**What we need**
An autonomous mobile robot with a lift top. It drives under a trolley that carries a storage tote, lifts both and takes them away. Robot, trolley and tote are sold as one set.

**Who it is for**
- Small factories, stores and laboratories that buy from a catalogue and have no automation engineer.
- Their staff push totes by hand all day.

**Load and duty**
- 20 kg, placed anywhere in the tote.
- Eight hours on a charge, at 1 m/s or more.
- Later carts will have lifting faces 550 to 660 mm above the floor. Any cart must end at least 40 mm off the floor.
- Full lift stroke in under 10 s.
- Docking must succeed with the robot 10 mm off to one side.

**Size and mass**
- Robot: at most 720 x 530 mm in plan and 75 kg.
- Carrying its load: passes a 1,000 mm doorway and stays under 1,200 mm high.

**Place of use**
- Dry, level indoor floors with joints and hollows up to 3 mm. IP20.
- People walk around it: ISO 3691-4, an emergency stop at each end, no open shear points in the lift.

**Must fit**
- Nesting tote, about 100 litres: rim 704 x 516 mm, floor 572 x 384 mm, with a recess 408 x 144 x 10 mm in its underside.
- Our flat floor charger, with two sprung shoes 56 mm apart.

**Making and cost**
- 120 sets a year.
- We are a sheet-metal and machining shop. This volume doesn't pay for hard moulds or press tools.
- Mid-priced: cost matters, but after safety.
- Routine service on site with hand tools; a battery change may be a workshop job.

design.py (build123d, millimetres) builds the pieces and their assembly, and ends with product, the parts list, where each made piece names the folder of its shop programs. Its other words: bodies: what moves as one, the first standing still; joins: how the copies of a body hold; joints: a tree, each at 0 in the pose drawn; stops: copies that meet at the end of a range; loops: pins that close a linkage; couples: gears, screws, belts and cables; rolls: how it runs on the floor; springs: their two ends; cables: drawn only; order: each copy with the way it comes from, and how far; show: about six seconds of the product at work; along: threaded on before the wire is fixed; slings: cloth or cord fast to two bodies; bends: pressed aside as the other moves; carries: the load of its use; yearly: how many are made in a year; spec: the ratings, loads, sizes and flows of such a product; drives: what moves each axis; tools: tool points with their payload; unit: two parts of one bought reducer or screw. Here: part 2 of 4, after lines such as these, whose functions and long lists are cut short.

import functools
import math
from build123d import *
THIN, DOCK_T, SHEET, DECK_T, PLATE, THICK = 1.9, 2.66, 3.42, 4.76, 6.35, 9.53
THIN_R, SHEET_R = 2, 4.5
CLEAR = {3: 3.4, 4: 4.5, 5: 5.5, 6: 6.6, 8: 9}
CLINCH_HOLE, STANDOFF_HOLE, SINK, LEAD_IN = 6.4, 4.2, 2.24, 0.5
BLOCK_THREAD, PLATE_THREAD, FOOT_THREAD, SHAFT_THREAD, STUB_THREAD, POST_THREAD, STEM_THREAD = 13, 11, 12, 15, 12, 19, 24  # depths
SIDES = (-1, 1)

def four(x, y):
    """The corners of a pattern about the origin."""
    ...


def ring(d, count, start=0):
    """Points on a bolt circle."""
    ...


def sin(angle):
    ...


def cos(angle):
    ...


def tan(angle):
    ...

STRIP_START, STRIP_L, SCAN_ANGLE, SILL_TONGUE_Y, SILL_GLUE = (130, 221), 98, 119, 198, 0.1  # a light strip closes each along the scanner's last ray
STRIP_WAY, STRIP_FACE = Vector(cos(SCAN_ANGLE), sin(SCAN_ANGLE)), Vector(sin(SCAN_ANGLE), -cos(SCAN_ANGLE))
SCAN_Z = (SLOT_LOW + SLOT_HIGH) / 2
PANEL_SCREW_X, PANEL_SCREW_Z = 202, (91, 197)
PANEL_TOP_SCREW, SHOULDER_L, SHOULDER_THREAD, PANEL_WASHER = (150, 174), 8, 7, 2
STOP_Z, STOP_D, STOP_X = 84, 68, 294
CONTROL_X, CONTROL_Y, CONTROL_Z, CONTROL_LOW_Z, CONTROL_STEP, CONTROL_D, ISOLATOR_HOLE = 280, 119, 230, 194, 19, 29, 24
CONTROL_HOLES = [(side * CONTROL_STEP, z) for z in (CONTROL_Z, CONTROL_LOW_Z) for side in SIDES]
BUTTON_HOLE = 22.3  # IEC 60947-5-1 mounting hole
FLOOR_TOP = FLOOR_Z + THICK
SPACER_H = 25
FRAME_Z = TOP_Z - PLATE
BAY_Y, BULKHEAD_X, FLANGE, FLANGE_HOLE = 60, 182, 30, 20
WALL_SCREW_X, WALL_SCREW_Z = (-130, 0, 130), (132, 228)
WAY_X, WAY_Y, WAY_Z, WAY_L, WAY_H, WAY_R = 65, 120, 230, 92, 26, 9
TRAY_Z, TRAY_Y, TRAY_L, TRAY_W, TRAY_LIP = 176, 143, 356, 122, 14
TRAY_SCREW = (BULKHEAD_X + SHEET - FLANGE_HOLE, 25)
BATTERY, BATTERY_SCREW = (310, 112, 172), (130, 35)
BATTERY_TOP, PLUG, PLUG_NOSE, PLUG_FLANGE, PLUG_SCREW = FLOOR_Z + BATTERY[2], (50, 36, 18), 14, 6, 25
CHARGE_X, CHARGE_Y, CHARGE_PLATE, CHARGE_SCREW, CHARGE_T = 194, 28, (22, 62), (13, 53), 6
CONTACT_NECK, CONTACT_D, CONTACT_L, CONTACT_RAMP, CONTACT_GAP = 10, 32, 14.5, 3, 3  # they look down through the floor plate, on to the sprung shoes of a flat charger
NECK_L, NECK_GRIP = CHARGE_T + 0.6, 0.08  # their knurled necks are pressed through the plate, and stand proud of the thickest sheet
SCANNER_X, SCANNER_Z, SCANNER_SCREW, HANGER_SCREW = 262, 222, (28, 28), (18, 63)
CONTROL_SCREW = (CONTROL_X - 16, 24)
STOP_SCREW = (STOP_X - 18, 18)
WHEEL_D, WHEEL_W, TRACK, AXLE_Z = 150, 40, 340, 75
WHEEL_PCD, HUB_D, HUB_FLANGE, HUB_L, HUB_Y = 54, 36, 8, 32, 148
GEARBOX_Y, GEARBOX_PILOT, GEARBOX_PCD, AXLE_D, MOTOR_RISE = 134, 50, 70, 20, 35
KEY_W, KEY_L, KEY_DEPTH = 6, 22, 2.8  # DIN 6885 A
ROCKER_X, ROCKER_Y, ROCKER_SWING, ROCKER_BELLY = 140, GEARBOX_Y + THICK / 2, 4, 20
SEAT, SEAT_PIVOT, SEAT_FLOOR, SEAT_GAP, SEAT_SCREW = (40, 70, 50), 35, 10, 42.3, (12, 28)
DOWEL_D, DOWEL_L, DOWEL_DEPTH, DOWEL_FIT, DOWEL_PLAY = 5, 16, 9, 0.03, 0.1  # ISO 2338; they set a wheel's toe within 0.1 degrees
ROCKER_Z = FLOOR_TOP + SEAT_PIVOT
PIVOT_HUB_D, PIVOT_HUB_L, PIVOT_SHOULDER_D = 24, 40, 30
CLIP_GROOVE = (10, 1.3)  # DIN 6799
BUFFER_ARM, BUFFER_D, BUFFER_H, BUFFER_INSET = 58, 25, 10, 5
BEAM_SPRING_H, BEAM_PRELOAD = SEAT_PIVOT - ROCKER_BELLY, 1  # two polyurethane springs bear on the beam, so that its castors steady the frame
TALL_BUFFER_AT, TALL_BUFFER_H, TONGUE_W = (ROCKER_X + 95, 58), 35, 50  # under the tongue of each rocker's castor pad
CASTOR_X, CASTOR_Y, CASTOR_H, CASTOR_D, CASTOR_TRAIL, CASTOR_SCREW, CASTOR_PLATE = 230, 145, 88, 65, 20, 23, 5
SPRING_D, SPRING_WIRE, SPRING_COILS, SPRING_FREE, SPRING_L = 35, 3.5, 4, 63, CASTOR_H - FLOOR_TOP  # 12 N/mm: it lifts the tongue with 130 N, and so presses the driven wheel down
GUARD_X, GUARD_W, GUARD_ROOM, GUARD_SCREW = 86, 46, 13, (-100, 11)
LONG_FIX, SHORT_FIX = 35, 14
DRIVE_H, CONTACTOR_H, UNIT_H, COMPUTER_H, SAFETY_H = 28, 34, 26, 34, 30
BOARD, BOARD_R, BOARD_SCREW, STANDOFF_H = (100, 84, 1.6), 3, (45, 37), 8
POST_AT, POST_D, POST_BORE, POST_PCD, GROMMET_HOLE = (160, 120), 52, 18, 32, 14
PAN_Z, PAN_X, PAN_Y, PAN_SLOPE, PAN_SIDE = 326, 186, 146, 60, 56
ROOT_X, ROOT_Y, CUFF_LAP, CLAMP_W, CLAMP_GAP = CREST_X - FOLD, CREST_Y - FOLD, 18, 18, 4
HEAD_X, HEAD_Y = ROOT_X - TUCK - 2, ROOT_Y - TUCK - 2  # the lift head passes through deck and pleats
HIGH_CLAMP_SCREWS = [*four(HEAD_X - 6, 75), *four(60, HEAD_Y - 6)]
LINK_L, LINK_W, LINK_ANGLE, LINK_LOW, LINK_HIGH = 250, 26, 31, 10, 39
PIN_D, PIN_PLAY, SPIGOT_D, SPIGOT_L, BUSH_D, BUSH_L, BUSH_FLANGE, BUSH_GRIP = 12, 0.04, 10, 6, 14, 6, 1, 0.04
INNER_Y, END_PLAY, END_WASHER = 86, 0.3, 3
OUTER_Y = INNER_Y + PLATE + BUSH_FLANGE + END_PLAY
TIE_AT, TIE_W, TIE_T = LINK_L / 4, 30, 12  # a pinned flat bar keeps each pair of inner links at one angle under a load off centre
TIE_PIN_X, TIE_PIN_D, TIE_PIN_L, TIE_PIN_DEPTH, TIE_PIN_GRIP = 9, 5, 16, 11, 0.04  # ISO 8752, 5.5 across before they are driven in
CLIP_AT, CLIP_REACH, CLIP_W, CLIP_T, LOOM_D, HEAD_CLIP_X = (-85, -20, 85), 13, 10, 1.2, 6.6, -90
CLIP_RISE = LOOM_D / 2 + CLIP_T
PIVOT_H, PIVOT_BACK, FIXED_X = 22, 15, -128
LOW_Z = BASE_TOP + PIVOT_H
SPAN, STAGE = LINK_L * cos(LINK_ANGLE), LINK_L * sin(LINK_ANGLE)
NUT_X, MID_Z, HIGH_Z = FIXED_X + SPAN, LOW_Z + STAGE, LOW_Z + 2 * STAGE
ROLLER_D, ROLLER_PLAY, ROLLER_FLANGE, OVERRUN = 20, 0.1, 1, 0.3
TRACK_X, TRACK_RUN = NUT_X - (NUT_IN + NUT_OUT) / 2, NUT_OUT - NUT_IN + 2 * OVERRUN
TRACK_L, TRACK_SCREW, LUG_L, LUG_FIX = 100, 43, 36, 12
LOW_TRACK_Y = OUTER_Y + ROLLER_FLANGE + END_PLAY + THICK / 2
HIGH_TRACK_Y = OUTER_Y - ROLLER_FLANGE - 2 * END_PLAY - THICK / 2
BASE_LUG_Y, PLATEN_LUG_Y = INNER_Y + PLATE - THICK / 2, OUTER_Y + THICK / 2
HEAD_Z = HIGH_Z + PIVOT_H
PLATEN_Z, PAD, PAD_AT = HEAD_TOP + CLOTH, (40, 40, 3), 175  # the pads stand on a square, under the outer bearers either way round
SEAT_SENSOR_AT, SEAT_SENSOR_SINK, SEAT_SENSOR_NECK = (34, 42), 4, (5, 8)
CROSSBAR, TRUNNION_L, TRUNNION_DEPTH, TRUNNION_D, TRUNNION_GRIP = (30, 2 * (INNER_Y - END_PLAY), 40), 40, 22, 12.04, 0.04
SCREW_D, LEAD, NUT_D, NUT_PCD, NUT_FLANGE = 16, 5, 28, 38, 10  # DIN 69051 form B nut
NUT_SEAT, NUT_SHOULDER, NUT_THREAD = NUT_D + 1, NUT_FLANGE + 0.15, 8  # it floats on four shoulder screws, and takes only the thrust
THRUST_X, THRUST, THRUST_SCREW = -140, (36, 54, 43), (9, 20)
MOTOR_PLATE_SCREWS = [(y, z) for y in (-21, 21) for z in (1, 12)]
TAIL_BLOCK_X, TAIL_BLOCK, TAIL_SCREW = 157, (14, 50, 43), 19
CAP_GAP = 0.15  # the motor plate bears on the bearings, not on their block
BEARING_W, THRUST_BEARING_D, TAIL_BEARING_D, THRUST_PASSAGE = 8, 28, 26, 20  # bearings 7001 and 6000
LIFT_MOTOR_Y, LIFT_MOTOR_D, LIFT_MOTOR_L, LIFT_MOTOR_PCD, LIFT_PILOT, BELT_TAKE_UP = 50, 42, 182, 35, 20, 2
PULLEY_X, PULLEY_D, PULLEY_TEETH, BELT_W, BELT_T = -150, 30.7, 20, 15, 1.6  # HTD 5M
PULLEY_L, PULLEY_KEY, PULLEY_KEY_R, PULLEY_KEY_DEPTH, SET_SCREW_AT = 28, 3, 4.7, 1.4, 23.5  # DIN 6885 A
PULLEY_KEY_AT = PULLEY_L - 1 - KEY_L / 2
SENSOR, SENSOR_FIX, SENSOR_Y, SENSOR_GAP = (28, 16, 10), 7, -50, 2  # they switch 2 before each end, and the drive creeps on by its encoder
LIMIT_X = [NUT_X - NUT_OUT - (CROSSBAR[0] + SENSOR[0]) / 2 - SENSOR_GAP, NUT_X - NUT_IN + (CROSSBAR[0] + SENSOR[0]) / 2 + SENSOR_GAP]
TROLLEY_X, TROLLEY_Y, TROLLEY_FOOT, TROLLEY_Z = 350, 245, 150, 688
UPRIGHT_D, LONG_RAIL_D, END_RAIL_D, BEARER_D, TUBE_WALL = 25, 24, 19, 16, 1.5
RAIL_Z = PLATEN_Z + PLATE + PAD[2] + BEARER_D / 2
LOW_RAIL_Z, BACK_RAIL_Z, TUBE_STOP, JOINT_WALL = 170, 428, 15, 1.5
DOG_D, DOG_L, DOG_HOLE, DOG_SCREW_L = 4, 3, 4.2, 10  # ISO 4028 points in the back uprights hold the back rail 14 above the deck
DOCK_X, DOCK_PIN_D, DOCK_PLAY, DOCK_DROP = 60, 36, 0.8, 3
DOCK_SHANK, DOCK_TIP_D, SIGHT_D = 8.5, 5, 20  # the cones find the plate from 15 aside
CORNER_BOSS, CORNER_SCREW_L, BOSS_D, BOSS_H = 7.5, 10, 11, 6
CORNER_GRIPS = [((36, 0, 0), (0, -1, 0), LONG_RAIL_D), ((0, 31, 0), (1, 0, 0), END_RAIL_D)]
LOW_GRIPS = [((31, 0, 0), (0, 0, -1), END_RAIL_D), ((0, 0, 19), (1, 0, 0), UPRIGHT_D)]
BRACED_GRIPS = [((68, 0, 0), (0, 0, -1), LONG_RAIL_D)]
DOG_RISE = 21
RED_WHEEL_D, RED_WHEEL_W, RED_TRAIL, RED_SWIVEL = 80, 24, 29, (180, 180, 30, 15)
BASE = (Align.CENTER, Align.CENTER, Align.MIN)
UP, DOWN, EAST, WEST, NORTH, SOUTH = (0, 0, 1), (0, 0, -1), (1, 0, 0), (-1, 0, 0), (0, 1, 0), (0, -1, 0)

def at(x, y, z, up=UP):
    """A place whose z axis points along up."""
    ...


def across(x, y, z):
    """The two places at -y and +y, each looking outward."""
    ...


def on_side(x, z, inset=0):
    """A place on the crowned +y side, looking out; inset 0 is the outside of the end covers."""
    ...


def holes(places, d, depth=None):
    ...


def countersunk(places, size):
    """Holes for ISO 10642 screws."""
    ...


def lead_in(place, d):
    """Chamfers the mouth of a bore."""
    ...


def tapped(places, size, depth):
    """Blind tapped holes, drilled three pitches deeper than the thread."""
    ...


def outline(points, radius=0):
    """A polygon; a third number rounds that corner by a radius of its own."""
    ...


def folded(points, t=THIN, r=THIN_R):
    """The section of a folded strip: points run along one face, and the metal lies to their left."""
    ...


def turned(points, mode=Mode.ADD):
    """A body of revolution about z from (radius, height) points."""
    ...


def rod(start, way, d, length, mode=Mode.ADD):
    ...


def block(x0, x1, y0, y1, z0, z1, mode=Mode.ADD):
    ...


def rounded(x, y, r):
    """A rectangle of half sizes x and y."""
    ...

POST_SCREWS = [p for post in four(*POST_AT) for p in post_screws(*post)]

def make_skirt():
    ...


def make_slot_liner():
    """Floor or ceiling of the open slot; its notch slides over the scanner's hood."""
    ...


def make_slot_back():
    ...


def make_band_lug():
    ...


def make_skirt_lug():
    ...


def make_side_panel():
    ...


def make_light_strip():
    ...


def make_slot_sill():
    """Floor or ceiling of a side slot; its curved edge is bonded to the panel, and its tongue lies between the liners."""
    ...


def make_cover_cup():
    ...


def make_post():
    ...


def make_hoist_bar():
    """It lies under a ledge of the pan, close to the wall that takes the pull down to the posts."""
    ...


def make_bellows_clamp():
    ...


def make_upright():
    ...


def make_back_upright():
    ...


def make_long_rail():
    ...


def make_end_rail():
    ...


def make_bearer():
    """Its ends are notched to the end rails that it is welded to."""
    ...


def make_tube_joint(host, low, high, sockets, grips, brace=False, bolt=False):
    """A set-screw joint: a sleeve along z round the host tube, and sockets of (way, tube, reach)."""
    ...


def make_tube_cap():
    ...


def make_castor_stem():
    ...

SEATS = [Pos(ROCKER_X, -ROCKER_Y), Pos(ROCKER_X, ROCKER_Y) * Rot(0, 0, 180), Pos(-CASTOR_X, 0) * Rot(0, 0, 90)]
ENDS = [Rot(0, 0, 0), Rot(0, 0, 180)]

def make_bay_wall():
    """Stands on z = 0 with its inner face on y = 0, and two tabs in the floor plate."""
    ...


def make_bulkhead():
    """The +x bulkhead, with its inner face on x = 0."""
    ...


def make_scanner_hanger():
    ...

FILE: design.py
def make_stop_bracket():
    """Its outer face lies on x = 0."""
    with BuildPart() as bracket:
        extrude(Plane.XZ * folded([(-28, 0), (0, 0), (0, STOP_Z - FLOOR_TOP + 22)], SHEET, SHEET_R), STOP_SCREW[1] + 12, both=True)
        holes([at(0, 0, STOP_Z - FLOOR_TOP, EAST)], BUTTON_HOLE, 2 * SHEET)
        holes([(STOP_SCREW[0] - STOP_X, side * STOP_SCREW[1]) for side in SIDES], CLEAR[5])
    return bracket.part


def make_control_bracket():
    """Hangs under z = 0 with its outer face on x = 0."""
    with BuildPart() as bracket:
        extrude(Plane.XZ * folded([(26, 0), (0, 0), (0, CONTROL_LOW_Z - FRAME_Z - 20)]), CONTROL_STEP + 20, both=True)
        holes([at(0, y, z - FRAME_Z, EAST) for y, z in CONTROL_HOLES], BUTTON_HOLE, 2 * THIN)
        holes([(CONTROL_X - CONTROL_SCREW[0], side * CONTROL_SCREW[1]) for side in SIDES], CLINCH_HOLE)
    return bracket.part


def make_wheel_guard():
    with BuildPart() as guard:
        top, knee = WHEEL_D + GUARD_ROOM - FLOOR_TOP, 50
        path = [(GUARD_SCREW[0] - 9, 0), (-GUARD_X, 0), (-GUARD_X, top - knee), (knee - GUARD_X, top), (GUARD_X - knee, top), (GUARD_X, top - knee)]
        extrude(Plane.XZ * folded(path), GUARD_W / 2, both=True)
        holes([(GUARD_SCREW[0], side * GUARD_SCREW[1]) for side in SIDES], CLEAR[5], 2 * THIN)
    return guard.part


def make_charge_plate():
    """It lies on the floor plate, and holds the contacts clear of their holes."""
    with BuildPart() as plate:
        extrude(rounded(*CHARGE_PLATE, 6), CHARGE_T)
        holes(four(*CHARGE_SCREW), CLEAR[5])
        holes([(0, side * CHARGE_Y) for side in SIDES], CONTACT_NECK - NECK_GRIP)
    return plate.part


def make_charge_contact():
    """Its neck passes the plate, so that the terminal screw clamps metal on metal."""
    r, face = CONTACT_NECK / 2, CONTACT_D / 2
    with BuildPart() as contact:
        turned([(0, NECK_L), (r - 0.3, NECK_L), (r, NECK_L - 0.3), (r, 0), (face - 0.5, 0), (face, -0.5), (face, CONTACT_RAMP - CONTACT_L),
                (face - CONTACT_RAMP, -CONTACT_L), (0, -CONTACT_L)])
        tapped([(0, 0, NECK_L)], 6, STUB_THREAD)
    return contact.part


def make_interface_board():
    with BuildPart() as board:
        extrude(rounded(BOARD[0] / 2, BOARD[1] / 2, BOARD_R), BOARD[2])
        holes(four(*BOARD_SCREW), 3.2)
    return board.part


# ---------------------------------------------------------------- running gear

PAD_TOP = CASTOR_H + PLATE - ROCKER_Z
PIVOT_PIN_L = SEAT[1] + 0.3
TONGUE_THREAD = (TALL_BUFFER_AT[0] - CASTOR_X, TALL_BUFFER_AT[1] - CASTOR_Y)


def make_rocker():
    """About its pivot, y up."""
    axle, arm = (-ROCKER_X, AXLE_Z - ROCKER_Z), CASTOR_X - ROCKER_X
    with BuildPart() as rocker:
        extrude(outline([(-ROCKER_X - 38, axle[1] - 36, 10), (38 - ROCKER_X, axle[1] - 36, 10), (44 - ROCKER_X, -ROCKER_BELLY, 3), (26, -ROCKER_BELLY, 4),
                         (arm - 36, PAD_TOP), (arm + 20, PAD_TOP), (arm + 20, PAD_TOP + 10, 4), (arm - 42, PAD_TOP + 26, 20), (0, 28, 30), (-50, 28, 20),
                         (48 - ROCKER_X, axle[1] + 38, 20), (-ROCKER_X - 38, axle[1] + 38, 10)]), THICK / 2, both=True)
        holes([(0, 0)], PIVOT_HUB_D + 0.3)
        holes([axle], GEARBOX_PILOT + 0.3)
        holes([(axle[0] + x, axle[1] + y) for x, y in ring(GEARBOX_PCD, 4, 45)], CLEAR[6])
    return rocker.part


def make_castor_beam():
    with BuildPart() as beam:
        half = [(BUFFER_ARM + 16, -ROCKER_BELLY, 4), (CASTOR_Y - 36, PAD_TOP), (CASTOR_Y + 20, PAD_TOP), (CASTOR_Y + 20, PAD_TOP + 10, 4), (CASTOR_Y - 42, PAD_TOP + 24, 20), (25, 26, 30)]
        extrude(outline(half + [(-p[0], *p[1:]) for p in half[::-1]]), THICK / 2, both=True)
        holes([(0, 0)], PIVOT_HUB_D + 0.3)
    return beam.part


def make_castor_pad():
    with BuildPart() as pad:
        extrude(rounded(CASTOR_SCREW + 10, CASTOR_SCREW + 10, 8), PLATE)
        holes(four(CASTOR_SCREW, CASTOR_SCREW), CLEAR[6])
    return pad.part


def make_rocker_pad():
    """A castor pad with a tongue toward -y for the traction spring; the left rocker takes it turned over."""
    side, tip = CASTOR_SCREW + 10, TONGUE_THREAD[1] - SPRING_D / 2 - 2
    with BuildPart() as pad:
        half = [(TONGUE_W / 2, tip, 8), (TONGUE_W / 2, -side - 25, 20), (side, -side, 8), (side, side, 8)]
        extrude(outline(half + [(-x, y, r) for x, y, r in half[::-1]]), PLATE / 2, both=True)
        holes(four(CASTOR_SCREW, CASTOR_SCREW), CLEAR[6])
        holes([TONGUE_THREAD], 6)
    return pad.part


def make_traction_spring():
    """Each end sits round one of the two buffers that end the rocker's swing."""
    return make_ring(SPRING_D - 2 * SPRING_WIRE, SPRING_D, SPRING_L)


def make_pivot_hub():
    """Its shoulder seats on the plate, and holds it square for welding."""
    bore, r, shoulder, end = BUSH_D / 2, PIVOT_HUB_D / 2, PIVOT_SHOULDER_D / 2, PIVOT_HUB_L / 2
    with BuildPart() as hub:
        turned([(bore + 0.4, -end), (r - 0.4, -end), (r, 0.4 - end), (r, THICK / 2), (shoulder, THICK / 2), (shoulder, end - 0.4), (shoulder - 0.4, end),
                (bore + 0.4, end), (bore, end - 0.4), (bore, 0.4 - end)])
    return hub.part


def make_pivot_seat():
    length, width, height = SEAT
    with BuildPart() as seat:
        Box(length, width, height, align=BASE)
        block(-length, length, -SEAT_GAP / 2, SEAT_GAP / 2, SEAT_FLOOR, height, Mode.SUBTRACT)
        holes([at(0, 0, SEAT_PIVOT, NORTH)], PIN_D)
        lead_in(at(0, -width / 2, SEAT_PIVOT, SOUTH), PIN_D)
        tapped([at(x, y, 0, DOWN) for x, y in four(*SEAT_SCREW)], 6, BLOCK_THREAD)
        with Locations(*[at(0, side * SEAT_SCREW[1], 0, DOWN) for side in SIDES]):
            CounterBoreHole(DOWEL_D / 2 - 0.1, (DOWEL_D - DOWEL_FIT) / 2, DOWEL_DEPTH + 1, DOWEL_DEPTH + 3)
    return seat.part


def make_pivot_pin():
    """Its head bears on z = 0."""
    r, groove, root, width = (PIN_D - PIN_PLAY) / 2, -PIVOT_PIN_L, CLIP_GROOVE[0] / 2, CLIP_GROOVE[1]
    with BuildPart() as pin:
        turned([(0, 3), (8.5, 3), (9, 2.5), (9, 0), (r, 0), (r, groove), (root, groove), (root, groove - width), (r, groove - width), (r, groove - 4), (r - 1, groove - 5), (0, groove - 5)])
    return pin.part


def make_wheel_hub():
    with BuildPart() as hub:
        r, spigot, bore = WHEEL_PCD / 2 + 8, HUB_D / 2 - 0.03, AXLE_D / 2
        turned([(bore + 0.5, 0), (r - 0.5, 0), (r, 0.5), (r, HUB_FLANGE), (spigot, HUB_FLANGE), (spigot, HUB_L - 1), (spigot - 1, HUB_L), (bore + 0.5, HUB_L), (bore, HUB_L - 0.5), (bore, 0.5)])
        block(0, bore + KEY_DEPTH, -KEY_W / 2, KEY_W / 2, 0, HUB_L, Mode.SUBTRACT)
        holes(ring(WHEEL_PCD, 6, 30), 6)
    return hub.part


def make_wheel_core():
    """On the hub's z."""
    mid = TRACK / 2 - HUB_Y
    with BuildPart() as core:
        turned([(HUB_D / 2, HUB_FLANGE), (42, HUB_FLANGE), (46, HUB_FLANGE + 3), (58, HUB_FLANGE + 3), (59, mid - WHEEL_W / 2), (63, mid - WHEEL_W / 2),
                (63, mid + WHEEL_W / 2), (59, mid + WHEEL_W / 2), (58, HUB_FLANGE + 10), (HUB_D / 2, HUB_FLANGE + 10)])
        holes(ring(WHEEL_PCD, 6, 30), CLEAR[6])
    return core.part


def make_wheel_tyre():
    mid = TRACK / 2 - HUB_Y
    with BuildPart() as tyre:
        turned([(63, mid - WHEEL_W / 2), (WHEEL_D / 2, mid - WHEEL_W / 2, 4), (WHEEL_D / 2, mid + WHEEL_W / 2, 4), (63, mid + WHEEL_W / 2)])
    return tyre.part


def make_gearmotor(hand):
    """About the output, mounting face on z = 0; the motor lies toward -x, above the axle."""
    y, z = hand * MOTOR_RISE, -32
    with BuildPart() as motor:
        extrude(outline([(-36, -hand * 33), (36, -hand * 33), (36, hand * 40), (12, hand * 66), (-36, hand * 66)], 7), 58, dir=DOWN)
        rod((0, 0, 0), UP, GEARBOX_PILOT, 4)
        rod((-36, y, z), WEST, 52, 16)
        extrude(Plane.YZ.offset(-52) * Pos(y, z) * rounded(30, 30, 9), 78, dir=WEST)
        rod((-130, y, z), WEST, 57, 24)
        rod((-154, y, z), WEST, 50, 16)
        block(-146, -138, y - 31, y + 31, z - 4, 0)  # the brake's hand release, whose knob stands behind the side panel
        rod((-142, y, 0), UP, 6, 42)
        rod((-142, y, 42), UP, 12, 14)
        block(-128, -104, y + hand * 30, y + hand * 41, z - 26, z - 8)
        rod((0, 0, -36), UP, 25.2, 45, Mode.SUBTRACT)
        holes(ring(GEARBOX_PCD, 4, 45), 6, 14)
    return motor.part


def make_gearmotor_shaft():
    shoulder = HUB_Y - GEARBOX_Y
    with BuildPart() as shaft:
        end = shoulder + HUB_L - 1
        turned([(0, -35.9), (12.5, -35.9), (12.5, shoulder), (AXLE_D / 2, shoulder), (AXLE_D / 2, end - 1), (AXLE_D / 2 - 1, end), (0, end)])
        with Locations((AXLE_D / 2 - 0.5, 0, shoulder + HUB_L / 2)):
            add(make_key(KEY_W), mode=Mode.SUBTRACT)
        holes([(0, 0, end)], 6, 16)
    return shaft.part


def make_key(width):
    with BuildPart() as key:
        with BuildSketch(Plane.YZ):
            SlotOverall(KEY_L, width, rotation=90)
        extrude(amount=width / 2, both=True)
    return key.part


def make_castor_plate():
    with BuildPart() as plate:
        extrude(rounded(CASTOR_SCREW + 8, CASTOR_SCREW + 8, 8), CASTOR_PLATE, dir=DOWN)
        turned([(0, -CASTOR_PLATE), (23, -CASTOR_PLATE), (23, -8), (10, -8), (10, -14), (15, -14), (15, -17), (0, -17)])
        holes(four(CASTOR_SCREW, CASTOR_SCREW), CLEAR[6])
    return plate.part


def make_castor_fork():
    axle = CASTOR_D / 2 - CASTOR_H
    with BuildPart() as fork:
        turned([(10.1, -8.1), (24, -8.1), (24, -21, 3), (0, -21), (0, -17.1), (15.1, -17.1), (15.1, -13.9), (10.1, -13.9)])
        extrude(Plane.XZ * outline([(-20, -20), (20, -20), (CASTOR_TRAIL + 13, axle - 12, 10), (CASTOR_TRAIL - 12, axle - 12, 10)]), 6, both=True)
        holes([at(CASTOR_TRAIL, 0, axle, NORTH)], 12.2)
    return fork.part


def make_castor_wheels():
    with BuildPart() as wheels:
        r = CASTOR_D / 2
        half = [(6, 6.2), (12, 6.2), (12, 7), (r, 7, 3), (r, 31, 3), (23, 31), (21, 27), (9, 27), (9, 31), (0, 31)]
        turned(half + [(p[0], -p[1], *p[2:]) for p in half[::-1]])
    return wheels.part


def make_buffer(height):
    with BuildPart() as buffer:
        turned([(0, height), (BUFFER_D / 2, height), (BUFFER_D / 2, 0), (3, 0), (3, -8), (0, -8)])
    return buffer.part


# ---------------------------------------------------------------- lift

LOW_TRACK_SCREWS = [(TRACK_X + x, y) for x, y in four(TRACK_SCREW, LOW_TRACK_Y)]
BASE_LUG_SCREWS = [(FIXED_X + x, y) for x, y in four(LUG_FIX, BASE_LUG_Y)]
BLOCK_SCREWS = [(THRUST_X + THRUST[0] / 2 + x, y) for x, y in four(*THRUST_SCREW)] + [(TAIL_BLOCK_X, side * TAIL_SCREW) for side in SIDES]
LIMIT_SCREWS = [(x + side * SENSOR_FIX, SENSOR_Y) for x in LIMIT_X for side in SIDES]
HEAD_SCREWS = [(TRACK_X + x, y) for x, y in four(TRACK_SCREW, HIGH_TRACK_Y)] + [(FIXED_X + x, y) for x, y in four(LUG_FIX, PLATEN_LUG_Y)]
LOAD_SENSOR_SCREWS = [(side * SENSOR_FIX, 0) for side in SIDES]
SEAT_SENSORS = [(side * SEAT_SENSOR_AT[0], side * SEAT_SENSOR_AT[1]) for side in SIDES]
SEAT_SENSOR_SCREWS = [(x + side * SENSOR_FIX, y) for x, y in SEAT_SENSORS for side in SIDES]
DOCKS = [(side * DOCK_X, 0) for side in SIDES]
LINK_HOLES = [(k * LINK_L / 2, 0) for k in (-1, 0, 1)]
CLIP_HOLES = [(x, 0) for x in CLIP_AT]
TIE_PIN_HOLES = [(TIE_AT + side * TIE_PIN_X, 0) for side in SIDES]
HEAD_CLIP = (HEAD_CLIP_X, CLIP_RISE - INNER_Y - CLIP_REACH)


def make_lift_base():
    with BuildPart() as base:
        extrude(rounded(PAN_X - 4, PAN_Y - 4, 10), PLATE)
        extrude(Pos(-40, 0) * rounded(50, 30, 12), PLATE, mode=Mode.SUBTRACT)
        holes(four(*POST_AT), GROMMET_HOLE)
        holes(POST_SCREWS, CLEAR[8])
        holes(LIMIT_SCREWS, 3)
        countersunk([at(x, y, 0, DOWN) for x, y in LOW_TRACK_SCREWS + BASE_LUG_SCREWS], 5)
        countersunk([at(x, y, 0, DOWN) for x, y in BLOCK_SCREWS], 6)
    return base.part


def make_lift_head():
    """It carries the upper tracks, lugs and sensors; the platen clamps the bellows' cuff on its rim."""
    with BuildPart() as head:
        extrude(rounded(HEAD_X, HEAD_Y, 6), PLATE)
        for side in SIDES:
            extrude(Pos(side * (DOCK_X + 32), 0) * rounded(40, 62, 12), PLATE, mode=Mode.SUBTRACT)
        holes([(0, 0)], 7)
        holes(SEAT_SENSORS, CLEAR[5])
        holes(LOAD_SENSOR_SCREWS + SEAT_SENSOR_SCREWS, 3)
        holes([HEAD_CLIP], 4)
        holes(HIGH_CLAMP_SCREWS, 5)
        countersunk([(x, y, PLATE) for x, y in HEAD_SCREWS], 5)
    return head.part


def make_platen():
    """Four ears carry the pads out beyond any place that the load's weight can take."""
    ear = PAD_AT + PAD[0] / 2 + 2
    with BuildPart() as platen:
        quarter = [(ROOT_X + 1, 90, 40), (ear, ear - 55, 20), (ear, ear, 8), (ear - 50, ear, 20), (85, ROOT_Y + 1, 40)]
        half = quarter + [(-x, y, r) for x, y, r in quarter[::-1]]
        extrude(outline(half + [(-x, -y, r) for x, y, r in half]), PLATE, dir=UP)
        for x, y in SEAT_SENSORS:
            extrude(Pos(x, y) * rounded(SENSOR[0] / 2 + 1, SENSOR[1] / 2 + 1, 2.5), PLATE, mode=Mode.SUBTRACT)
        holes([(0, 0)], 10)
        holes(DOCKS, CLEAR[6])
        countersunk([(x, y, PLATE) for x, y in HIGH_CLAMP_SCREWS], 5)
    return platen.part


def make_docking_pin():
    with BuildPart() as pin:
        r, tip = DOCK_PIN_D / 2, DOCK_TIP_D / 2
        top = DOCK_SHANK + (r - tip) * tan(45)
        turned([(0, 0), (r - 0.5, 0), (r, 0.5), (r, DOCK_SHANK), (tip, top), (0, top)])
        tapped([at(0, 0, 0, DOWN)], 6, STUB_THREAD)
    return pin.part


def make_grip_pad():
    with BuildPart() as pad:
        extrude(rounded(PAD[0] / 2, PAD[1] / 2, 5), PAD[2])
    return pad.part


def make_link(bore, tie=False):
    with BuildPart() as link:
        with BuildSketch():
            SlotCenterToCenter(LINK_L, LINK_W)
        extrude(amount=PLATE / 2, both=True)
        holes(LINK_HOLES, bore)
        holes(CLIP_HOLES, 4)
        if tie:
            holes([(TIE_AT, 0)], CLEAR[6])
            holes(TIE_PIN_HOLES, TIE_PIN_D)
    return link.part


def make_outer_link():
    return make_link(SPIGOT_D)


def make_inner_link():
    return make_link(BUSH_D, tie=True)


def spigot(z):
    """The outline of a pin's end from its shoulder at z outward."""
    r, tip = (PIN_D - PIN_PLAY) / 2, SPIGOT_D / 2 - 0.015
    return [(r, z - 0.3), (r - 0.3, z), (tip, z), (tip, z + SPIGOT_L - 0.5), (tip - 0.5, z + SPIGOT_L), (0, z + SPIGOT_L)]


def make_cross_shaft():
    with BuildPart() as shaft:
        end = spigot(OUTER_Y)
        turned(end + [(r, -z) for r, z in end[::-1]])
        tapped([at(0, 0, side * (OUTER_Y + SPIGOT_L), (0, 0, side)) for side in SIDES], 6, SHAFT_THREAD)
    return shaft.part


def make_stub_pin(through):
    """Its shoulder lies on z = 0; it runs in a piece of thickness through."""
    head = -through - BUSH_FLANGE - 2 * END_PLAY
    with BuildPart() as pin:
        turned([(0, head - 3), (8.5, head - 3), (9, head - 2.5), (9, head), ((PIN_D - PIN_PLAY) / 2, head), *spigot(0)])
        Hole(3)
    return pin.part


def make_centre_pin():
    return make_stub_pin(PLATE)


def make_base_pin():
    return make_stub_pin(THICK)


TIE_ENDS = [at(0, 0, side * INNER_Y, (0, 0, side)) for side in SIDES]
TIE_PIN_SEATS = [end * Pos(side * TIE_PIN_X, 0) for end in TIE_ENDS for side in SIDES]


def make_tie_bar():
    with BuildPart() as tie:
        Box(TIE_W, TIE_T, 2 * INNER_Y)
        tapped(TIE_ENDS, 6, BLOCK_THREAD)
        r = TIE_PIN_D / 2
        seat = outline([(0, 0), (r, 0), (r, -TIE_PIN_DEPTH), (0, -TIE_PIN_DEPTH - r / tan(59))])
        for place in TIE_PIN_SEATS:
            revolve(place * (Plane.XZ * seat), place.z_axis, mode=Mode.SUBTRACT)
    return tie.part


def make_tie_pin():
    """A slotted spring pin as it sits in its hole; its outer end lies on z = 0."""
    r, bore = (TIE_PIN_D + TIE_PIN_GRIP) / 2, TIE_PIN_D / 2 - 1
    with BuildPart() as pin:
        turned([(bore, 0), (bore, -TIE_PIN_L), (r - 0.4, -TIE_PIN_L), (r, 1 - TIE_PIN_L), (r, -1), (r - 0.4, 0)])
        block(-0.15, 0.15, 0, TIE_PIN_D, -TIE_PIN_L, 0, Mode.SUBTRACT)
    return pin.part


def make_roller():
    """Its flange lies under z = 0."""
    with BuildPart() as roller:
        r, bore, h = ROLLER_D / 2, (PIN_D + PIN_PLAY) / 2, THICK - 0.5
        turned([(bore, -ROLLER_FLANGE), (r + 3, -ROLLER_FLANGE), (r + 3, 0), (r, 0), (r, h - 0.5), (r - 0.5, h), (bore + 0.4, h), (bore, h - 0.4)])
    return roller.part


def foot_block(length, fix, stock=0):
    """A plate about its pivot, y up, tapped in the edge that it stands on; a blank has stock on that edge."""
    foot = -PIVOT_H - stock
    extrude(outline([(-length / 2, foot), (length / 2, foot), (length / 2, PIVOT_BACK, 8), (-length / 2, PIVOT_BACK, 8)]), THICK / 2, both=True)
    tapped([at(side * fix, foot, 0, SOUTH) for side in SIDES], 5, FOOT_THREAD)


def make_track(stock=0):
    with BuildPart() as track:
        foot_block(TRACK_L, TRACK_SCREW, stock)
        with BuildSketch():
            SlotCenterToCenter(TRACK_RUN - ROLLER_PLAY, ROLLER_D + ROLLER_PLAY)
        extrude(amount=THICK, both=True, mode=Mode.SUBTRACT)
    return track.part


def make_lug(bore):
    with BuildPart() as lug:
        foot_block(LUG_L, LUG_FIX)
        holes([(0, 0)], bore)
    return lug.part


def make_base_lug():
    return make_lug(BUSH_D)


def make_platen_lug():
    return make_lug(SPIGOT_D)


def make_crossbar():
    with BuildPart() as bar:
        Box(*CROSSBAR)
        holes([at(0, 0, 0, EAST)], NUT_SEAT)
        lead_in(at(CROSSBAR[0] / 2, 0, 0, EAST), NUT_SEAT)
        tapped([at(CROSSBAR[0] / 2, y, z, EAST) for y, z in ring(NUT_PCD, 4, 45)], 4, PLATE_THREAD)
        r = (TRUNNION_D - TRUNNION_GRIP) / 2
        seat = outline([(0, 0), (r, 0), (r, -TRUNNION_DEPTH), (0, -TRUNNION_DEPTH - r / tan(59))])
        for place in across(0, CROSSBAR[1] / 2, 0):
            revolve(place * (Plane.XZ * seat), Axis.Y, mode=Mode.SUBTRACT)
    return bar.part


def make_trunnion():
    """Pressed in as far as its step; the journal is relieved for the bush, whose bore closes when it is pressed."""
    seat, journal = TRUNNION_D / 2, (PIN_D - PIN_PLAY) / 2
    with BuildPart() as pin:
        turned([(0, 0), (seat - 1, 0), (seat, 1), (seat, TRUNNION_DEPTH), (journal, TRUNNION_DEPTH), (journal, TRUNNION_L - 1), (journal - 1, TRUNNION_L), (0, TRUNNION_L)])
    return pin.part


def make_thrust_block():
    """About the screw; its bearings end on x = 0."""
    length, width, height = THRUST
    with BuildPart() as housing:
        block(CAP_GAP, length, -width / 2, width / 2, -PIVOT_H, height - PIVOT_H)
        with Locations(at(0, 0, 0, WEST)):
            CounterBoreHole(THRUST_PASSAGE / 2, THRUST_BEARING_D / 2, 2 * BEARING_W)
        lead_in(at(CAP_GAP, 0, 0, WEST), THRUST_BEARING_D)
        tapped([at(CAP_GAP, y, z, WEST) for y, z in MOTOR_PLATE_SCREWS], 5, PLATE_THREAD)
        tapped([at(length / 2 + x, y, -PIVOT_H, DOWN) for x, y in four(*THRUST_SCREW)], 6, BLOCK_THREAD)
    return housing.part


def make_tail_block():
    length, width, height = TAIL_BLOCK
    with BuildPart() as housing:
        block(-length / 2, length / 2, -width / 2, width / 2, -PIVOT_H, height - PIVOT_H)
        holes([at(0, 0, 0, EAST)], TAIL_BEARING_D)
        lead_in(at(-length / 2, 0, 0, WEST), TAIL_BEARING_D)
        tapped([at(0, side * TAIL_SCREW, -PIVOT_H, DOWN) for side in SIDES], 6, BLOCK_THREAD)
    return housing.part


def make_motor_plate():
    """About the screw; x runs toward the motor, y up. It slides on its four screws to tension the belt."""
    with BuildPart() as plate:
        with BuildSketch():
            with Locations(((LIFT_MOTOR_Y - 6) / 2, 0)):
                RectangleRounded(LIFT_MOTOR_Y + 54, LIFT_MOTOR_D, 4)
            with Locations(*MOTOR_PLATE_SCREWS):
                SlotCenterToCenter(BELT_TAKE_UP, CLEAR[5], mode=Mode.SUBTRACT)
        extrude(amount=PLATE)
        holes([(0, 0)], 24)
        holes([(LIFT_MOTOR_Y, 0)], LIFT_PILOT + 0.3)
        holes([(LIFT_MOTOR_Y + x, y) for x, y in ring(LIFT_MOTOR_PCD, 4, 45)], CLEAR[4])
    return plate.part


TAIL_BEARING_X = TAIL_BLOCK_X - BEARING_W / 2


def make_ball_screw():
    """Along z, which is the robot's x."""
    end, seat, clip = PULLEY_X - PULLEY_L, THRUST_X + 2 * BEARING_W, TAIL_BEARING_X + BEARING_W
    with BuildPart() as screw:
        turned([(0, end), (4.5, end), (5, end + 0.5), (5, PULLEY_X), (6, PULLEY_X), (6, seat), (SCREW_D / 2, seat), (SCREW_D / 2, TAIL_BEARING_X),
                (5, TAIL_BEARING_X), (5, clip), (4.8, clip), (4.8, clip + 1.1), (5, clip + 1.1), (5, clip + 2.5), (4.5, clip + 3), (0, clip + 3)])
        with Locations(Pos(0, PULLEY_KEY_R, PULLEY_X - PULLEY_KEY_AT) * Rot(0, 0, 90)):
            add(make_key(PULLEY_KEY), mode=Mode.SUBTRACT)
    return screw.part

def make_ball_nut():
    with BuildPart() as nut:
        turned([(0, NUT_FLANGE), (24, NUT_FLANGE), (24, 0), (NUT_D / 2, 0), (NUT_D / 2, -31), (NUT_D / 2 - 1, -32), (0, -32)])
        Box(60, 40, 100, mode=Mode.INTERSECT)
        holes([(0, 0)], SCREW_D + 0.1)
        holes(ring(NUT_PCD, 4, 45), CLEAR[5])
    return nut.part


def make_locknut():
    with BuildPart() as nut:
        turned([(6, 0), (8.4, 0), (8.4, 0.6), (10.5, 0.6), (10.5, 8), (6, 8)])
        Box(19, 19, 20, mode=Mode.INTERSECT)
    return nut.part


def make_pulley(flanged):
    r = PULLEY_D / 2
    with BuildPart() as pulley:
        turned([(5, 1), (r, 1), (r, BELT_W + 3), (12, BELT_W + 3), (12, PULLEY_L), (5, PULLEY_L)])
        turned([(5, 0), (12, 0), (12, 1), (5, 1)])
        for z in (0, BELT_W + 3) if flanged else ():
            turned([(12, z), (18, z), (18, z + 1), (12, z + 1)])
        with Locations((0, 0, 1)), PolarLocations(r - 0.5, PULLEY_TEETH):
            Cylinder(1.55, BELT_W + 2, align=BASE, mode=Mode.SUBTRACT)
        block(-PULLEY_KEY / 2, PULLEY_KEY / 2, -5 - PULLEY_KEY_DEPTH, 0, 0, PULLEY_L, Mode.SUBTRACT)
        rod((0, 0, SET_SCREW_AT), SOUTH, 4, 13, Mode.SUBTRACT)
    return pulley.part


def make_belt():
    with BuildPart() as belt:
        with BuildSketch():
            with Locations((LIFT_MOTOR_Y / 2, 0)):
                SlotCenterToCenter(LIFT_MOTOR_Y, PULLEY_D + 2 * BELT_T)
                SlotCenterToCenter(LIFT_MOTOR_Y, PULLEY_D, mode=Mode.SUBTRACT)
        extrude(amount=BELT_W)
    return belt.part


def make_lift_motor():
    """Mounting face on z = 0: gearbox, motor, brake and encoder."""
    r = LIFT_MOTOR_D / 2
    with BuildPart() as motor:
        turned([(0, -20), (5.1, -20), (5.1, 2), (LIFT_PILOT / 2, 2), (LIFT_PILOT / 2, 0), (r, 0), (r, -58), (r - 1, -59), (r, -60), (r, -138), (r - 1.5, -138),
                (r - 1.5, -164), (r, -164), (r, -LIFT_MOTOR_L, 2), (0, -LIFT_MOTOR_L)])
        block(12, r + 7, 2, 17, -LIFT_MOTOR_L + 10, -LIFT_MOTOR_L + 34)
        holes(ring(LIFT_MOTOR_PCD, 4, 45), 4, 9)
    return motor.part


def make_lift_motor_shaft():
    end = THRUST_X - PULLEY_X + PULLEY_L
    with BuildPart() as shaft:
        turned([(0, -19.9), (5, -19.9), (5, end - 0.5), (4.5, end), (0, end)])
        with Locations(Pos(0, -PULLEY_KEY_R, THRUST_X - PULLEY_X + PULLEY_KEY_AT) * Rot(0, 0, 90)):
            add(make_key(PULLEY_KEY), mode=Mode.SUBTRACT)
    return shaft.part


# ---------------------------------------------------------------- electrics

def make_unit(length, width, height, fix, fins=0, plugs=()):
    """A boxed unit with two M4 threads in its base; plugs are (x, y, length, width) on its top."""
    with BuildPart() as unit:
        extrude(rounded(length / 2, width / 2, 3), height - 4)
        for x, y, l, w in plugs:
            block(x - l / 2, x + l / 2, y - w / 2, y + w / 2, height - 4, height)
        for k in range(fins):
            x = (k - (fins - 1) / 2) * (length - 10) / (fins - 1)
            block(x - 1, x + 1, 18 - width / 2, width / 2 - 18, height - 4, height)
        holes([(0, side * fix) for side in SIDES], 4, 8)
    return unit.part


def plug_nose(play):
    """One corner is cut off as its key."""
    x, y = PLUG[0] / 2 - 5 + play, PLUG[1] / 2 - 5 + play
    return outline([(-x, -y), (x, -y), (x, y - 6), (x - 6, y), (-x, y)], 2)


def make_battery():
    length, width, height = BATTERY
    with BuildPart() as battery:
        extrude(rounded(length / 2, width / 2, 8), height)
        chamfer(battery.edges().group_by(Axis.Z)[-1], 3)
        extrude(Plane.XY.offset(height) * plug_nose(0.2), PLUG_NOSE + 1, dir=DOWN, mode=Mode.SUBTRACT)
        holes([(0, side * PLUG_SCREW, height) for side in SIDES], 4, 9)
        holes(four(*BATTERY_SCREW), 6, 12)
    return battery.part


def make_battery_plug():
    """On the battery's top; its leads leave toward -x."""
    with BuildPart() as plug:
        extrude(rounded(PLUG[0] / 2, PLUG[1] / 2, 4), PLUG[2])
        extrude(rounded(8, PLUG_SCREW + 6, 4), PLUG_FLANGE)
        extrude(plug_nose(0), PLUG_NOSE, dir=DOWN)
        holes([(0, side * PLUG_SCREW) for side in SIDES], CLEAR[4])
    return plug.part


def make_scanner():
    """Hangs from z = 0; its beam leaves the cone 67 below that, in the middle of the slot."""
    with BuildPart() as scanner:
        extrude(rounded(40, 40, 10), 50, dir=DOWN)
        turned([(0, -50), (35, -50), (29, -88), (29, -95, 3), (0, -95)])
        holes(four(*SCANNER_SCREW), 5, 8)
    return scanner.part


def make_stop_collar():
    """On the bracket's outer face; the barrel passes the 22.3 hole."""
    r = STOP_D / 2
    with BuildPart() as collar:
        turned([(0, -22), (10, -22), (10, -13), (11, -13), (11, 0), (16, 0), (r, 15), (r, 24, 1), (r - 3, 24), (20.5, 21), (20.5, 12), (6.1, 12), (6.1, -5), (0, -5)])
    return collar.part


def make_stop_button():
    with BuildPart() as button:
        turned([(0, -0.5), (6, -0.5), (6, 17), (19.5, 17), (19.5, 27, 3), (0, 28)])
    return button.part


def make_panel_device(eye):
    """A 22 mm panel device; eye is the diameter of its key slot, button, socket or lens."""
    with BuildPart() as device:
        turned([(0, -30), (10, -30), (10, -13), (11, -13), (11, 0), (CONTROL_D / 2, 0), (CONTROL_D / 2, 30, 2), (eye / 2, 30), (eye / 2, 27), (0, 27)])
    return device.part


def make_isolator():
    """It is put through its bracket from behind; a key turns it."""
    with BuildPart() as isolator:
        turned([(0, -THIN - 36), (19, -THIN - 36, 2), (19, -THIN), (11, -THIN), (11, 12), (10, 12), (10, 30, 1), (0, 30)])
        block(-6, 6, -1.5, 1.5, 22, 30, Mode.SUBTRACT)
    return isolator.part


def make_panel_nut():
    with BuildPart() as nut:
        with BuildSketch():
            RegularPolygon(13.5, 6, major_radius=False)
            Circle(11, mode=Mode.SUBTRACT)
        extrude(amount=5)
    return nut.part


def make_sensor():
    with BuildPart() as sensor:
        extrude(rounded(SENSOR[0] / 2, SENSOR[1] / 2, 1.5), SENSOR[2])
        holes([(side * SENSOR_FIX, 0) for side in SIDES], 3.2)
    return sensor.part


def make_seat_sensor():
    """Its screws are sunk, and its lead leaves downward in a moulded sleeve that lines the hole in the lift head."""
    with BuildPart() as sensor:
        add(make_sensor())
        rod((0, 0, 0), DOWN, *SEAT_SENSOR_NECK)
        holes([(side * SENSOR_FIX, 0, SENSOR[2]) for side in SIDES], 6, SEAT_SENSOR_SINK)
    return sensor.part


def make_led_strip():
    with BuildPart() as strip:
        Box(STRIP_L - 12, 8, 2.5, align=BASE)
    return strip.part


# ---------------------------------------------------------------- standard parts

KEYS = {3: 2.5, 4: 3, 5: 4, 6: 5, 8: 6}


@functools.cache
def make_screw(standard, d, length):
    r, tip = d / 2, min(0.12 * d, 0.6)
    shank = [(0, -length), (r - tip, -length), (r, tip - length)]
    if standard == "ISO4762":
        rim, top, key = {3: 2.75, 4: 3.5, 5: 4.25, 6: 5, 8: 6.5}[d], d, KEYS[d]
        head = [(r, 0), (rim, 0), (rim, 0.9 * d), (rim - 0.09 * d, d)]
    elif standard == "ISO7380":
        rim, top, key = {3: 2.85, 4: 3.8, 5: 4.75, 6: 5.25}[d], 0.55 * d, KEYS.get(d - 1, 2)
        head = [(r, 0), (rim, 0), (rim, 0.08 * d), (0.72 * rim, 0.42 * d, 0.5 * d), (0.42 * rim + 0.3, top)]
    elif standard == "ISO10642":
        top, key, head = 0, KEYS[d - 1], [(r, -0.62 * d), (1.12 * d, 0)]
    else:
        top, key, head = 0, r, [(r, 0)]
    with BuildPart() as screw:
        turned(shank + head + [(0, top)])
        with BuildSketch(Plane.XY.offset(top)):
            RegularPolygon(key / 2, 6, major_radius=False)
        extrude(amount=-0.4 * d, mode=Mode.SUBTRACT)
    return screw.part


@functools.cache
def make_ring(bore, outside, width):
    """Washers, bearing rings and standoffs."""
    with BuildPart() as part:
        Cylinder(outside / 2, width, align=BASE)
        Hole(bore / 2)
    return part.part


def make_clinch_nut():
    with BuildPart() as nut:
        turned([(2.5, -0.9), (CLINCH_HOLE / 2, -0.9), (CLINCH_HOLE / 2, 0), (4.35, 0), (4.35, 2), (2.5, 2)])
    return nut.part


def make_insert():
    with BuildPart() as insert:
        turned([(2.5, 0), (3, 0), (3, -8), (2.5, -8)])
    return insert.part


def make_bush():
    with BuildPart() as bush:
        bore, r = (PIN_D + PIN_PLAY) / 2, (BUSH_D + BUSH_GRIP) / 2
        turned([(bore, BUSH_FLANGE), (10, BUSH_FLANGE), (10, 0), (r, 0), (r, 0.4 - BUSH_L), (r - 0.3, -BUSH_L), (bore, -BUSH_L)])
    return bush.part


def make_e_clip():
    with BuildPart() as clip:
        add(make_ring(10, 20, 1.2))
        extrude(outline([(0, 4.2), (4, 4.2), (12, 7), (12, -7), (4, -4.2), (0, -4.2)]), 2, dir=UP, mode=Mode.SUBTRACT)
    return clip.part


def make_circlip():
    with BuildPart() as clip:
        add(make_ring(9.6, 13.2, 1))
        block(0, 8, -0.8, 0.8, 0, 1, Mode.SUBTRACT)
    return clip.part


def make_grommet():
    """For a plate that lies on z = 0."""
    r, lip = GROMMET_HOLE / 2, POST_BORE / 2 - 0.3
    with BuildPart() as grommet:
        turned([(5, -2, 0.8), (r - 0.3, -2), (r + 0.6, 0), (r, 0), (r, PLATE), (lip, PLATE), (lip, PLATE + 1.5, 1), (5, PLATE + 1.5, 1)])
    return grommet.part


def make_way_grommet():
    """Its lip lies on z = 0, and its barb behind the sheet."""
    with BuildPart() as grommet:
        for out, z0, z1 in ((2.5, 0, 1.5), (0, -SHEET, 0), (0.5, -SHEET - 1.5, -SHEET)):
            extrude(Plane.XY.offset(z0) * rounded(WAY_L / 2 + out, WAY_H / 2 + out, WAY_R + out), z1 - z0)
        extrude(rounded(WAY_L / 2 - 1.2, WAY_H / 2 - 1.2, WAY_R - 1.2), 2 * SHEET, both=True, mode=Mode.SUBTRACT)
    return grommet.part


def make_lock_nut():
    """ISO 7040 M6."""
    with BuildPart() as nut:
        with BuildSketch():
            RegularPolygon(5, 6, major_radius=False)
        extrude(amount=5.2)
        turned([(0, 0), (5, 0), (5.8, 0.62), (5.8, 4.58), (5, 5.2), (0, 5.2)], Mode.INTERSECT)
        turned([(0, 5.2), (4.7, 5.2), (4, 7), (0, 7)])
        Hole(3)
    return nut.part


def make_shoulder_screw():
    """Its shoulder seats on z = 0."""
    top = SHOULDER_L + 2
    with BuildPart() as screw:
        turned([(0, -SHOULDER_THREAD), (2, -SHOULDER_THREAD), (2.5, 0.5 - SHOULDER_THREAD), (2.5, 0), (3, 0), (3, SHOULDER_L), (5, SHOULDER_L), (5, top, 0.8), (0, top)])
        with BuildSketch(Plane.XY.offset(top)):
            RegularPolygon(1.5, 6, major_radius=False)
        extrude(amount=-2, mode=Mode.SUBTRACT)
    return screw.part


def make_nut_screw():
    """Its shoulder seats on z = 0."""
    top = NUT_SHOULDER + 4
    with BuildPart() as screw:
        turned([(0, -NUT_THREAD), (1.5, -NUT_THREAD), (2, 0.5 - NUT_THREAD), (2, 0), (2.5, 0), (2.5, NUT_SHOULDER), (4.5, NUT_SHOULDER), (4.5, top, 0.5), (0, top)])
        with BuildSketch(Plane.XY.offset(top)):
            RegularPolygon(1.25, 6, major_radius=False)
        extrude(amount=-2, mode=Mode.SUBTRACT)
    return screw.part


def make_dog_screw():
    """Its shoulder bears on z = 0."""
    top = DOG_SCREW_L - DOG_L
    with BuildPart() as screw:
        add(Pos(0, 0, top) * make_screw("ISO4026", 6, top))
        rod((0, 0, 0), DOWN, DOG_D, DOG_L)
    return screw.part


def make_deck_screw():
    with BuildPart() as screw:
        turned([(0, -16), (3.4, -16), (4, -15.4), (4, 0), (6.5, 0), (6.5, 1.5, 0.8), (0, 1.5)])
        with BuildSketch(Plane.XY.offset(1.5)):
            RegularPolygon(2, 6, major_radius=False)
        extrude(amount=-4, mode=Mode.SUBTRACT)
    return screw.part


def make_cable_clip():
    """It is screwed on z = 0; the leads run along x, beside the screw."""
    with BuildPart() as clip:
        block(-CLIP_W / 2, CLIP_W / 2, -CLIP_W / 2, CLIP_REACH, 0, 2 * CLIP_T)
        rod((-CLIP_W / 2, CLIP_REACH, CLIP_RISE), EAST, 2 * CLIP_RISE, CLIP_W)
        holes([at(0, CLIP_REACH, CLIP_RISE, EAST)], LOOM_D)
        holes([(0, 0)], CLEAR[4])
    return clip.part


def make_dowel():
    with BuildPart() as pin:
        Cylinder(DOWEL_D / 2, DOWEL_L, align=BASE)
        chamfer(pin.edges().filter_by(GeomType.CIRCLE), 0.5)
    return pin.part


def make_spacer():
    with BuildPart() as spacer:
        with BuildSketch():
            RegularPolygon(5, 6, major_radius=False)
        extrude(amount=SPACER_H)
        rod((0, 0, 0), DOWN, 5, 6)
        holes([(0, 0, SPACER_H)], 5, 10)
    return spacer.part


# ---------------------------------------------------------------- places

def cap(d, length):
    return make_screw("ISO4762", d, length)


def button(d, length):
    return make_screw("ISO7380", d, length)


def flush(d, length):
    return make_screw("ISO10642", d, length)


def over(points, z, up=UP):
    """Places at height z for points or places of a pattern."""
    return [at(*(tuple(p.position)[:2] if isinstance(p, Location) else p), z, up) for p in points]


def upright(x, y, z, angle=0):
    """The two places at -y and +y for a plate that stands along x."""
    return [at(x, side * y, z, SOUTH) * Rot(0, 0, angle) for side in SIDES]


FLIP = Rot(180, 0, 0)
AXLES = across(0, GEARBOX_Y, AXLE_Z)
HUBS = across(0, HUB_Y, AXLE_Z)
PIVOTS = [seat * at(0, 0, ROCKER_Z, SOUTH) for seat in SEATS]
CASTORS = [(CASTOR_X, -CASTOR_Y), (CASTOR_X, CASTOR_Y), (-CASTOR_X, -CASTOR_Y), (-CASTOR_X, CASTOR_Y)]
TRAILS = [(x - math.copysign(CASTOR_TRAIL, x), y) for x, y in CASTORS]
LEGS = [Pos(x, y) * Rot(0, 0, 0 if x > 0 else 180) for x, y in four(TROLLEY_X, TROLLEY_Y)]
SWIVELS = [Pos(x, y) * Rot(0, 0, angle) for (x, y), angle in zip(four(TROLLEY_X, TROLLEY_Y), RED_SWIVEL)]
RED_AXLES = [swivel * at(RED_TRAIL, 0, RED_WHEEL_D / 2, NORTH) for swivel in SWIVELS]
CORNERS = [leg * Pos(0, 0, RAIL_Z) * Rot(0 if x * y > 0 else 180, 0, 180) for leg, (x, y) in zip(LEGS, four(1, 1))]
LOW_JOINTS = [Pos(x, y, LOW_RAIL_Z) * Rot(0, 0, -90 if y > 0 else 90) for x, y in four(TROLLEY_X, TROLLEY_Y)]
BRACED_JOINTS = [Pos(i * TROLLEY_X, TROLLEY_Y, BACK_RAIL_Z) * ENDS[i > 0] for i in SIDES]
JOINT_SCREWS = [joint * at(*(Vector(point) + Vector(way) * (d / 2 + BOSS_H)), way)
                for joints, grips in ((CORNERS, CORNER_GRIPS), (BRACED_JOINTS, BRACED_GRIPS), (LOW_JOINTS, LOW_GRIPS)) for joint in joints for point, way, d in grips]
DOG_SCREWS = [joint * at(UPRIGHT_D / 2, 0, DOG_RISE, EAST) for joint in BRACED_JOINTS]
CHARGE = Pos(CHARGE_X, 0, FLOOR_TOP)
CONTACTS = [CHARGE * Pos(0, side * CHARGE_Y) for side in SIDES]
STOPS = [end * at(STOP_X, 0, STOP_Z, EAST) for end in ENDS]
WALL_SCREWS = [end * at(BULKHEAD_X, side * (BAY_Y + SHEET - FLANGE_HOLE), z, EAST) for end in ENDS for side in SIDES for z in WALL_SCREW_Z]
TRAY_SCREWS = [(x, j * TRAY_Y + y) for j in SIDES for x, y in four(*TRAY_SCREW)]
PANEL_SCREWS = [end * on_side(i * PANEL_SCREW_X, z) for end in ENDS for i in SIDES for z in PANEL_SCREW_Z]
SLOTS = [end * Pos(0, 0, SCAN_Z) * Rot(0, turn, 0) for end in ENDS for turn in (180, 0)]
STRIPS = [slot * Location(Plane(Vector(STRIP_START) - STRIP_WAY * STRIP_L / 2, x_dir=STRIP_WAY, z_dir=STRIP_FACE)) for slot in SLOTS]
WAYS = [end * place for end in ENDS for side in SIDES for place in (at(side * WAY_X, BAY_Y + SHEET, WAY_Z, NORTH), at(BULKHEAD_X + SHEET, side * WAY_Y, WAY_Z, EAST))]
CASTOR_SCREWS = [(x + dx, y + dy) for x, y in CASTORS for dx, dy in four(CASTOR_SCREW, CASTOR_SCREW)]
POWER, SIGNAL = Pos(0, TRAY_Y, TRAY_Z + THIN), Pos(0, -TRAY_Y, TRAY_Z + THIN)

# The scissor's pivots, as x and z
CENTRE_X = FIXED_X + SPAN / 2
BASE_PIVOT, NUT_PIVOT, LOW_CROSS, HIGH_CROSS = (FIXED_X, LOW_Z), (NUT_X, LOW_Z), (CENTRE_X, LOW_Z + STAGE / 2), (CENTRE_X, MID_Z + STAGE / 2)
FIXED_KNEE, FREE_KNEE, PLATEN_PIVOT, PLATEN_ROLLER = (FIXED_X, MID_Z), (NUT_X, MID_Z), (FIXED_X, HIGH_Z), (NUT_X, HIGH_Z)
TIES = [(CENTRE_X - TIE_AT * cos(LINK_ANGLE), z + TIE_AT * sin(LINK_ANGLE)) for _, z in (LOW_CROSS, HIGH_CROSS)]
TIE_PINS = [(CENTRE_X - x * cos(LINK_ANGLE), z + x * sin(LINK_ANGLE)) for _, z in (LOW_CROSS, HIGH_CROSS) for x, _ in TIE_PIN_HOLES]
BUSHED = [NUT_PIVOT, LOW_CROSS, FIXED_KNEE, FREE_KNEE, HIGH_CROSS, PLATEN_PIVOT, BASE_PIVOT]
SHAFTS = [FREE_KNEE, FIXED_KNEE, HIGH_CROSS, PLATEN_ROLLER, PLATEN_PIVOT]
SHAFT_ENDS = [place for x, z in (BASE_PIVOT, LOW_CROSS, *SHAFTS) for place in across(x, OUTER_Y + (THICK if (x, z) == PLATEN_PIVOT else PLATE), z)]
# The free faces of the two links that carry the leads: x along the leads, y toward them, z out of the face
UPPER_FACE = at(CENTRE_X, -INNER_Y, HIGH_CROSS[1], NORTH) * Rot(0, 0, LINK_ANGLE)
LOWER_FACE = at(CENTRE_X, -OUTER_Y - PLATE, LOW_CROSS[1], SOUTH) * Rot(0, 0, LINK_ANGLE)
CLIPS = [at(*HEAD_CLIP, HEAD_Z, DOWN) * Rot(0, 0, 180), *(UPPER_FACE * Pos(-x, 0) for x in CLIP_AT), *(LOWER_FACE * Pos(x, 0) for x in CLIP_AT)]
LIFT_AXES = [at(0, y, LOW_Z, WEST) for y in (0, LIFT_MOTOR_Y)]

if __name__ == "__main__":
    clinch, bush, sensor, panel_nut, big_washer = make_clinch_nut(), make_bush(), make_sensor(), make_panel_nut(), make_ring(6.4, 18, END_WASHER)
    wall, bulkhead, guard, hanger, buffer = make_bay_wall(), make_bulkhead(), make_wheel_guard(), make_scanner_hanger(), make_buffer(BUFFER_H)
    tall_buffer, rocker_pad, dowel, nut_screw, seat_sensor = make_buffer(TALL_BUFFER_H), make_rocker_pad(), make_dowel(), make_nut_screw(), make_seat_sensor()
    rocker, pad, hub, seat, pin, e_clip = make_rocker(), make_castor_pad(), make_pivot_hub(), make_pivot_seat(), make_pivot_pin(), make_e_clip()
    axle, key, wheel_hub, core, tyre = make_gearmotor_shaft(), make_key(KEY_W), make_wheel_hub(), make_wheel_core(), make_wheel_tyre()
    castor_plate, castor_fork, castor_wheels = make_castor_plate(), make_castor_fork(), make_castor_wheels()
    spring, beam_spring, sill, hoist_bar, cable_clip = make_traction_spring(), make_buffer(BEAM_SPRING_H), make_slot_sill(), make_hoist_bar(), make_cable_clip()
    deck_screw, dog_screw, back_upright, skirt = make_deck_screw(), make_dog_screw(), make_back_upright(), make_skirt()
    stop_bracket, control_bracket, stop_collar, stop_button = make_stop_bracket(), make_control_bracket(), make_stop_collar(), make_stop_button()
    contact, scanner, spacer, post, cup = make_charge_contact(), make_scanner(), make_spacer(), make_post(), make_cover_cup()
    grommet, way_grommet, contact_washer, lock_nut, shoulder_screw = make_grommet(), make_way_grommet(), make_ring(6.4, 18, 1.6), make_lock_nut(), make_shoulder_screw()
    drive = make_unit(48, 90, DRIVE_H, LONG_FIX, 6, [(0, -37, 42, 12), (0, 37, 42, 12)])
    contactor = make_unit(40, 48, CONTACTOR_H, SHORT_FIX, 0, [(0, -14, 30, 14), (0, 14, 30, 14)])
    relay = make_unit(28, 48, UNIT_H, SHORT_FIX, 0, [(0, -12, 24, 16), (0, 12, 24, 16)])
    liner, slot_back, lug, band_lug, panel, strip, led = make_slot_liner(), make_slot_back(), make_skirt_lug(), make_band_lug(), make_side_panel(), make_light_strip(), make_led_strip()
    outer_link, inner_link, shaft, tie, roller, track = make_outer_link(), make_inner_link(), make_cross_shaft(), make_tie_bar(), make_roller(), make_track()
    centre_pin, base_pin, tie_pin, base_lug, platen_lug, trunnion = make_centre_pin(), make_base_pin(), make_tie_pin(), make_base_lug(), make_platen_lug(), make_trunnion()
    pulley_key, clamp, grip_pad, docking_pin, insert = make_key(PULLEY_KEY), make_bellows_clamp(), make_grip_pad(), make_docking_pin(), make_insert()
    leg_tube, long_rail, end_rail, bearer, tube_cap, stem = make_upright(), make_long_rail(), make_end_rail(), make_bearer(), make_tube_cap(), make_castor_stem()
    corner_joint = make_tube_joint(UPRIGHT_D, -17, 17, [(EAST, LONG_RAIL_D, 52), (NORTH, END_RAIL_D, 42)], CORNER_GRIPS, bolt=True)
    low_joint = make_tube_joint(UPRIGHT_D, -17, 27, [(EAST, END_RAIL_D, 42)], LOW_GRIPS)
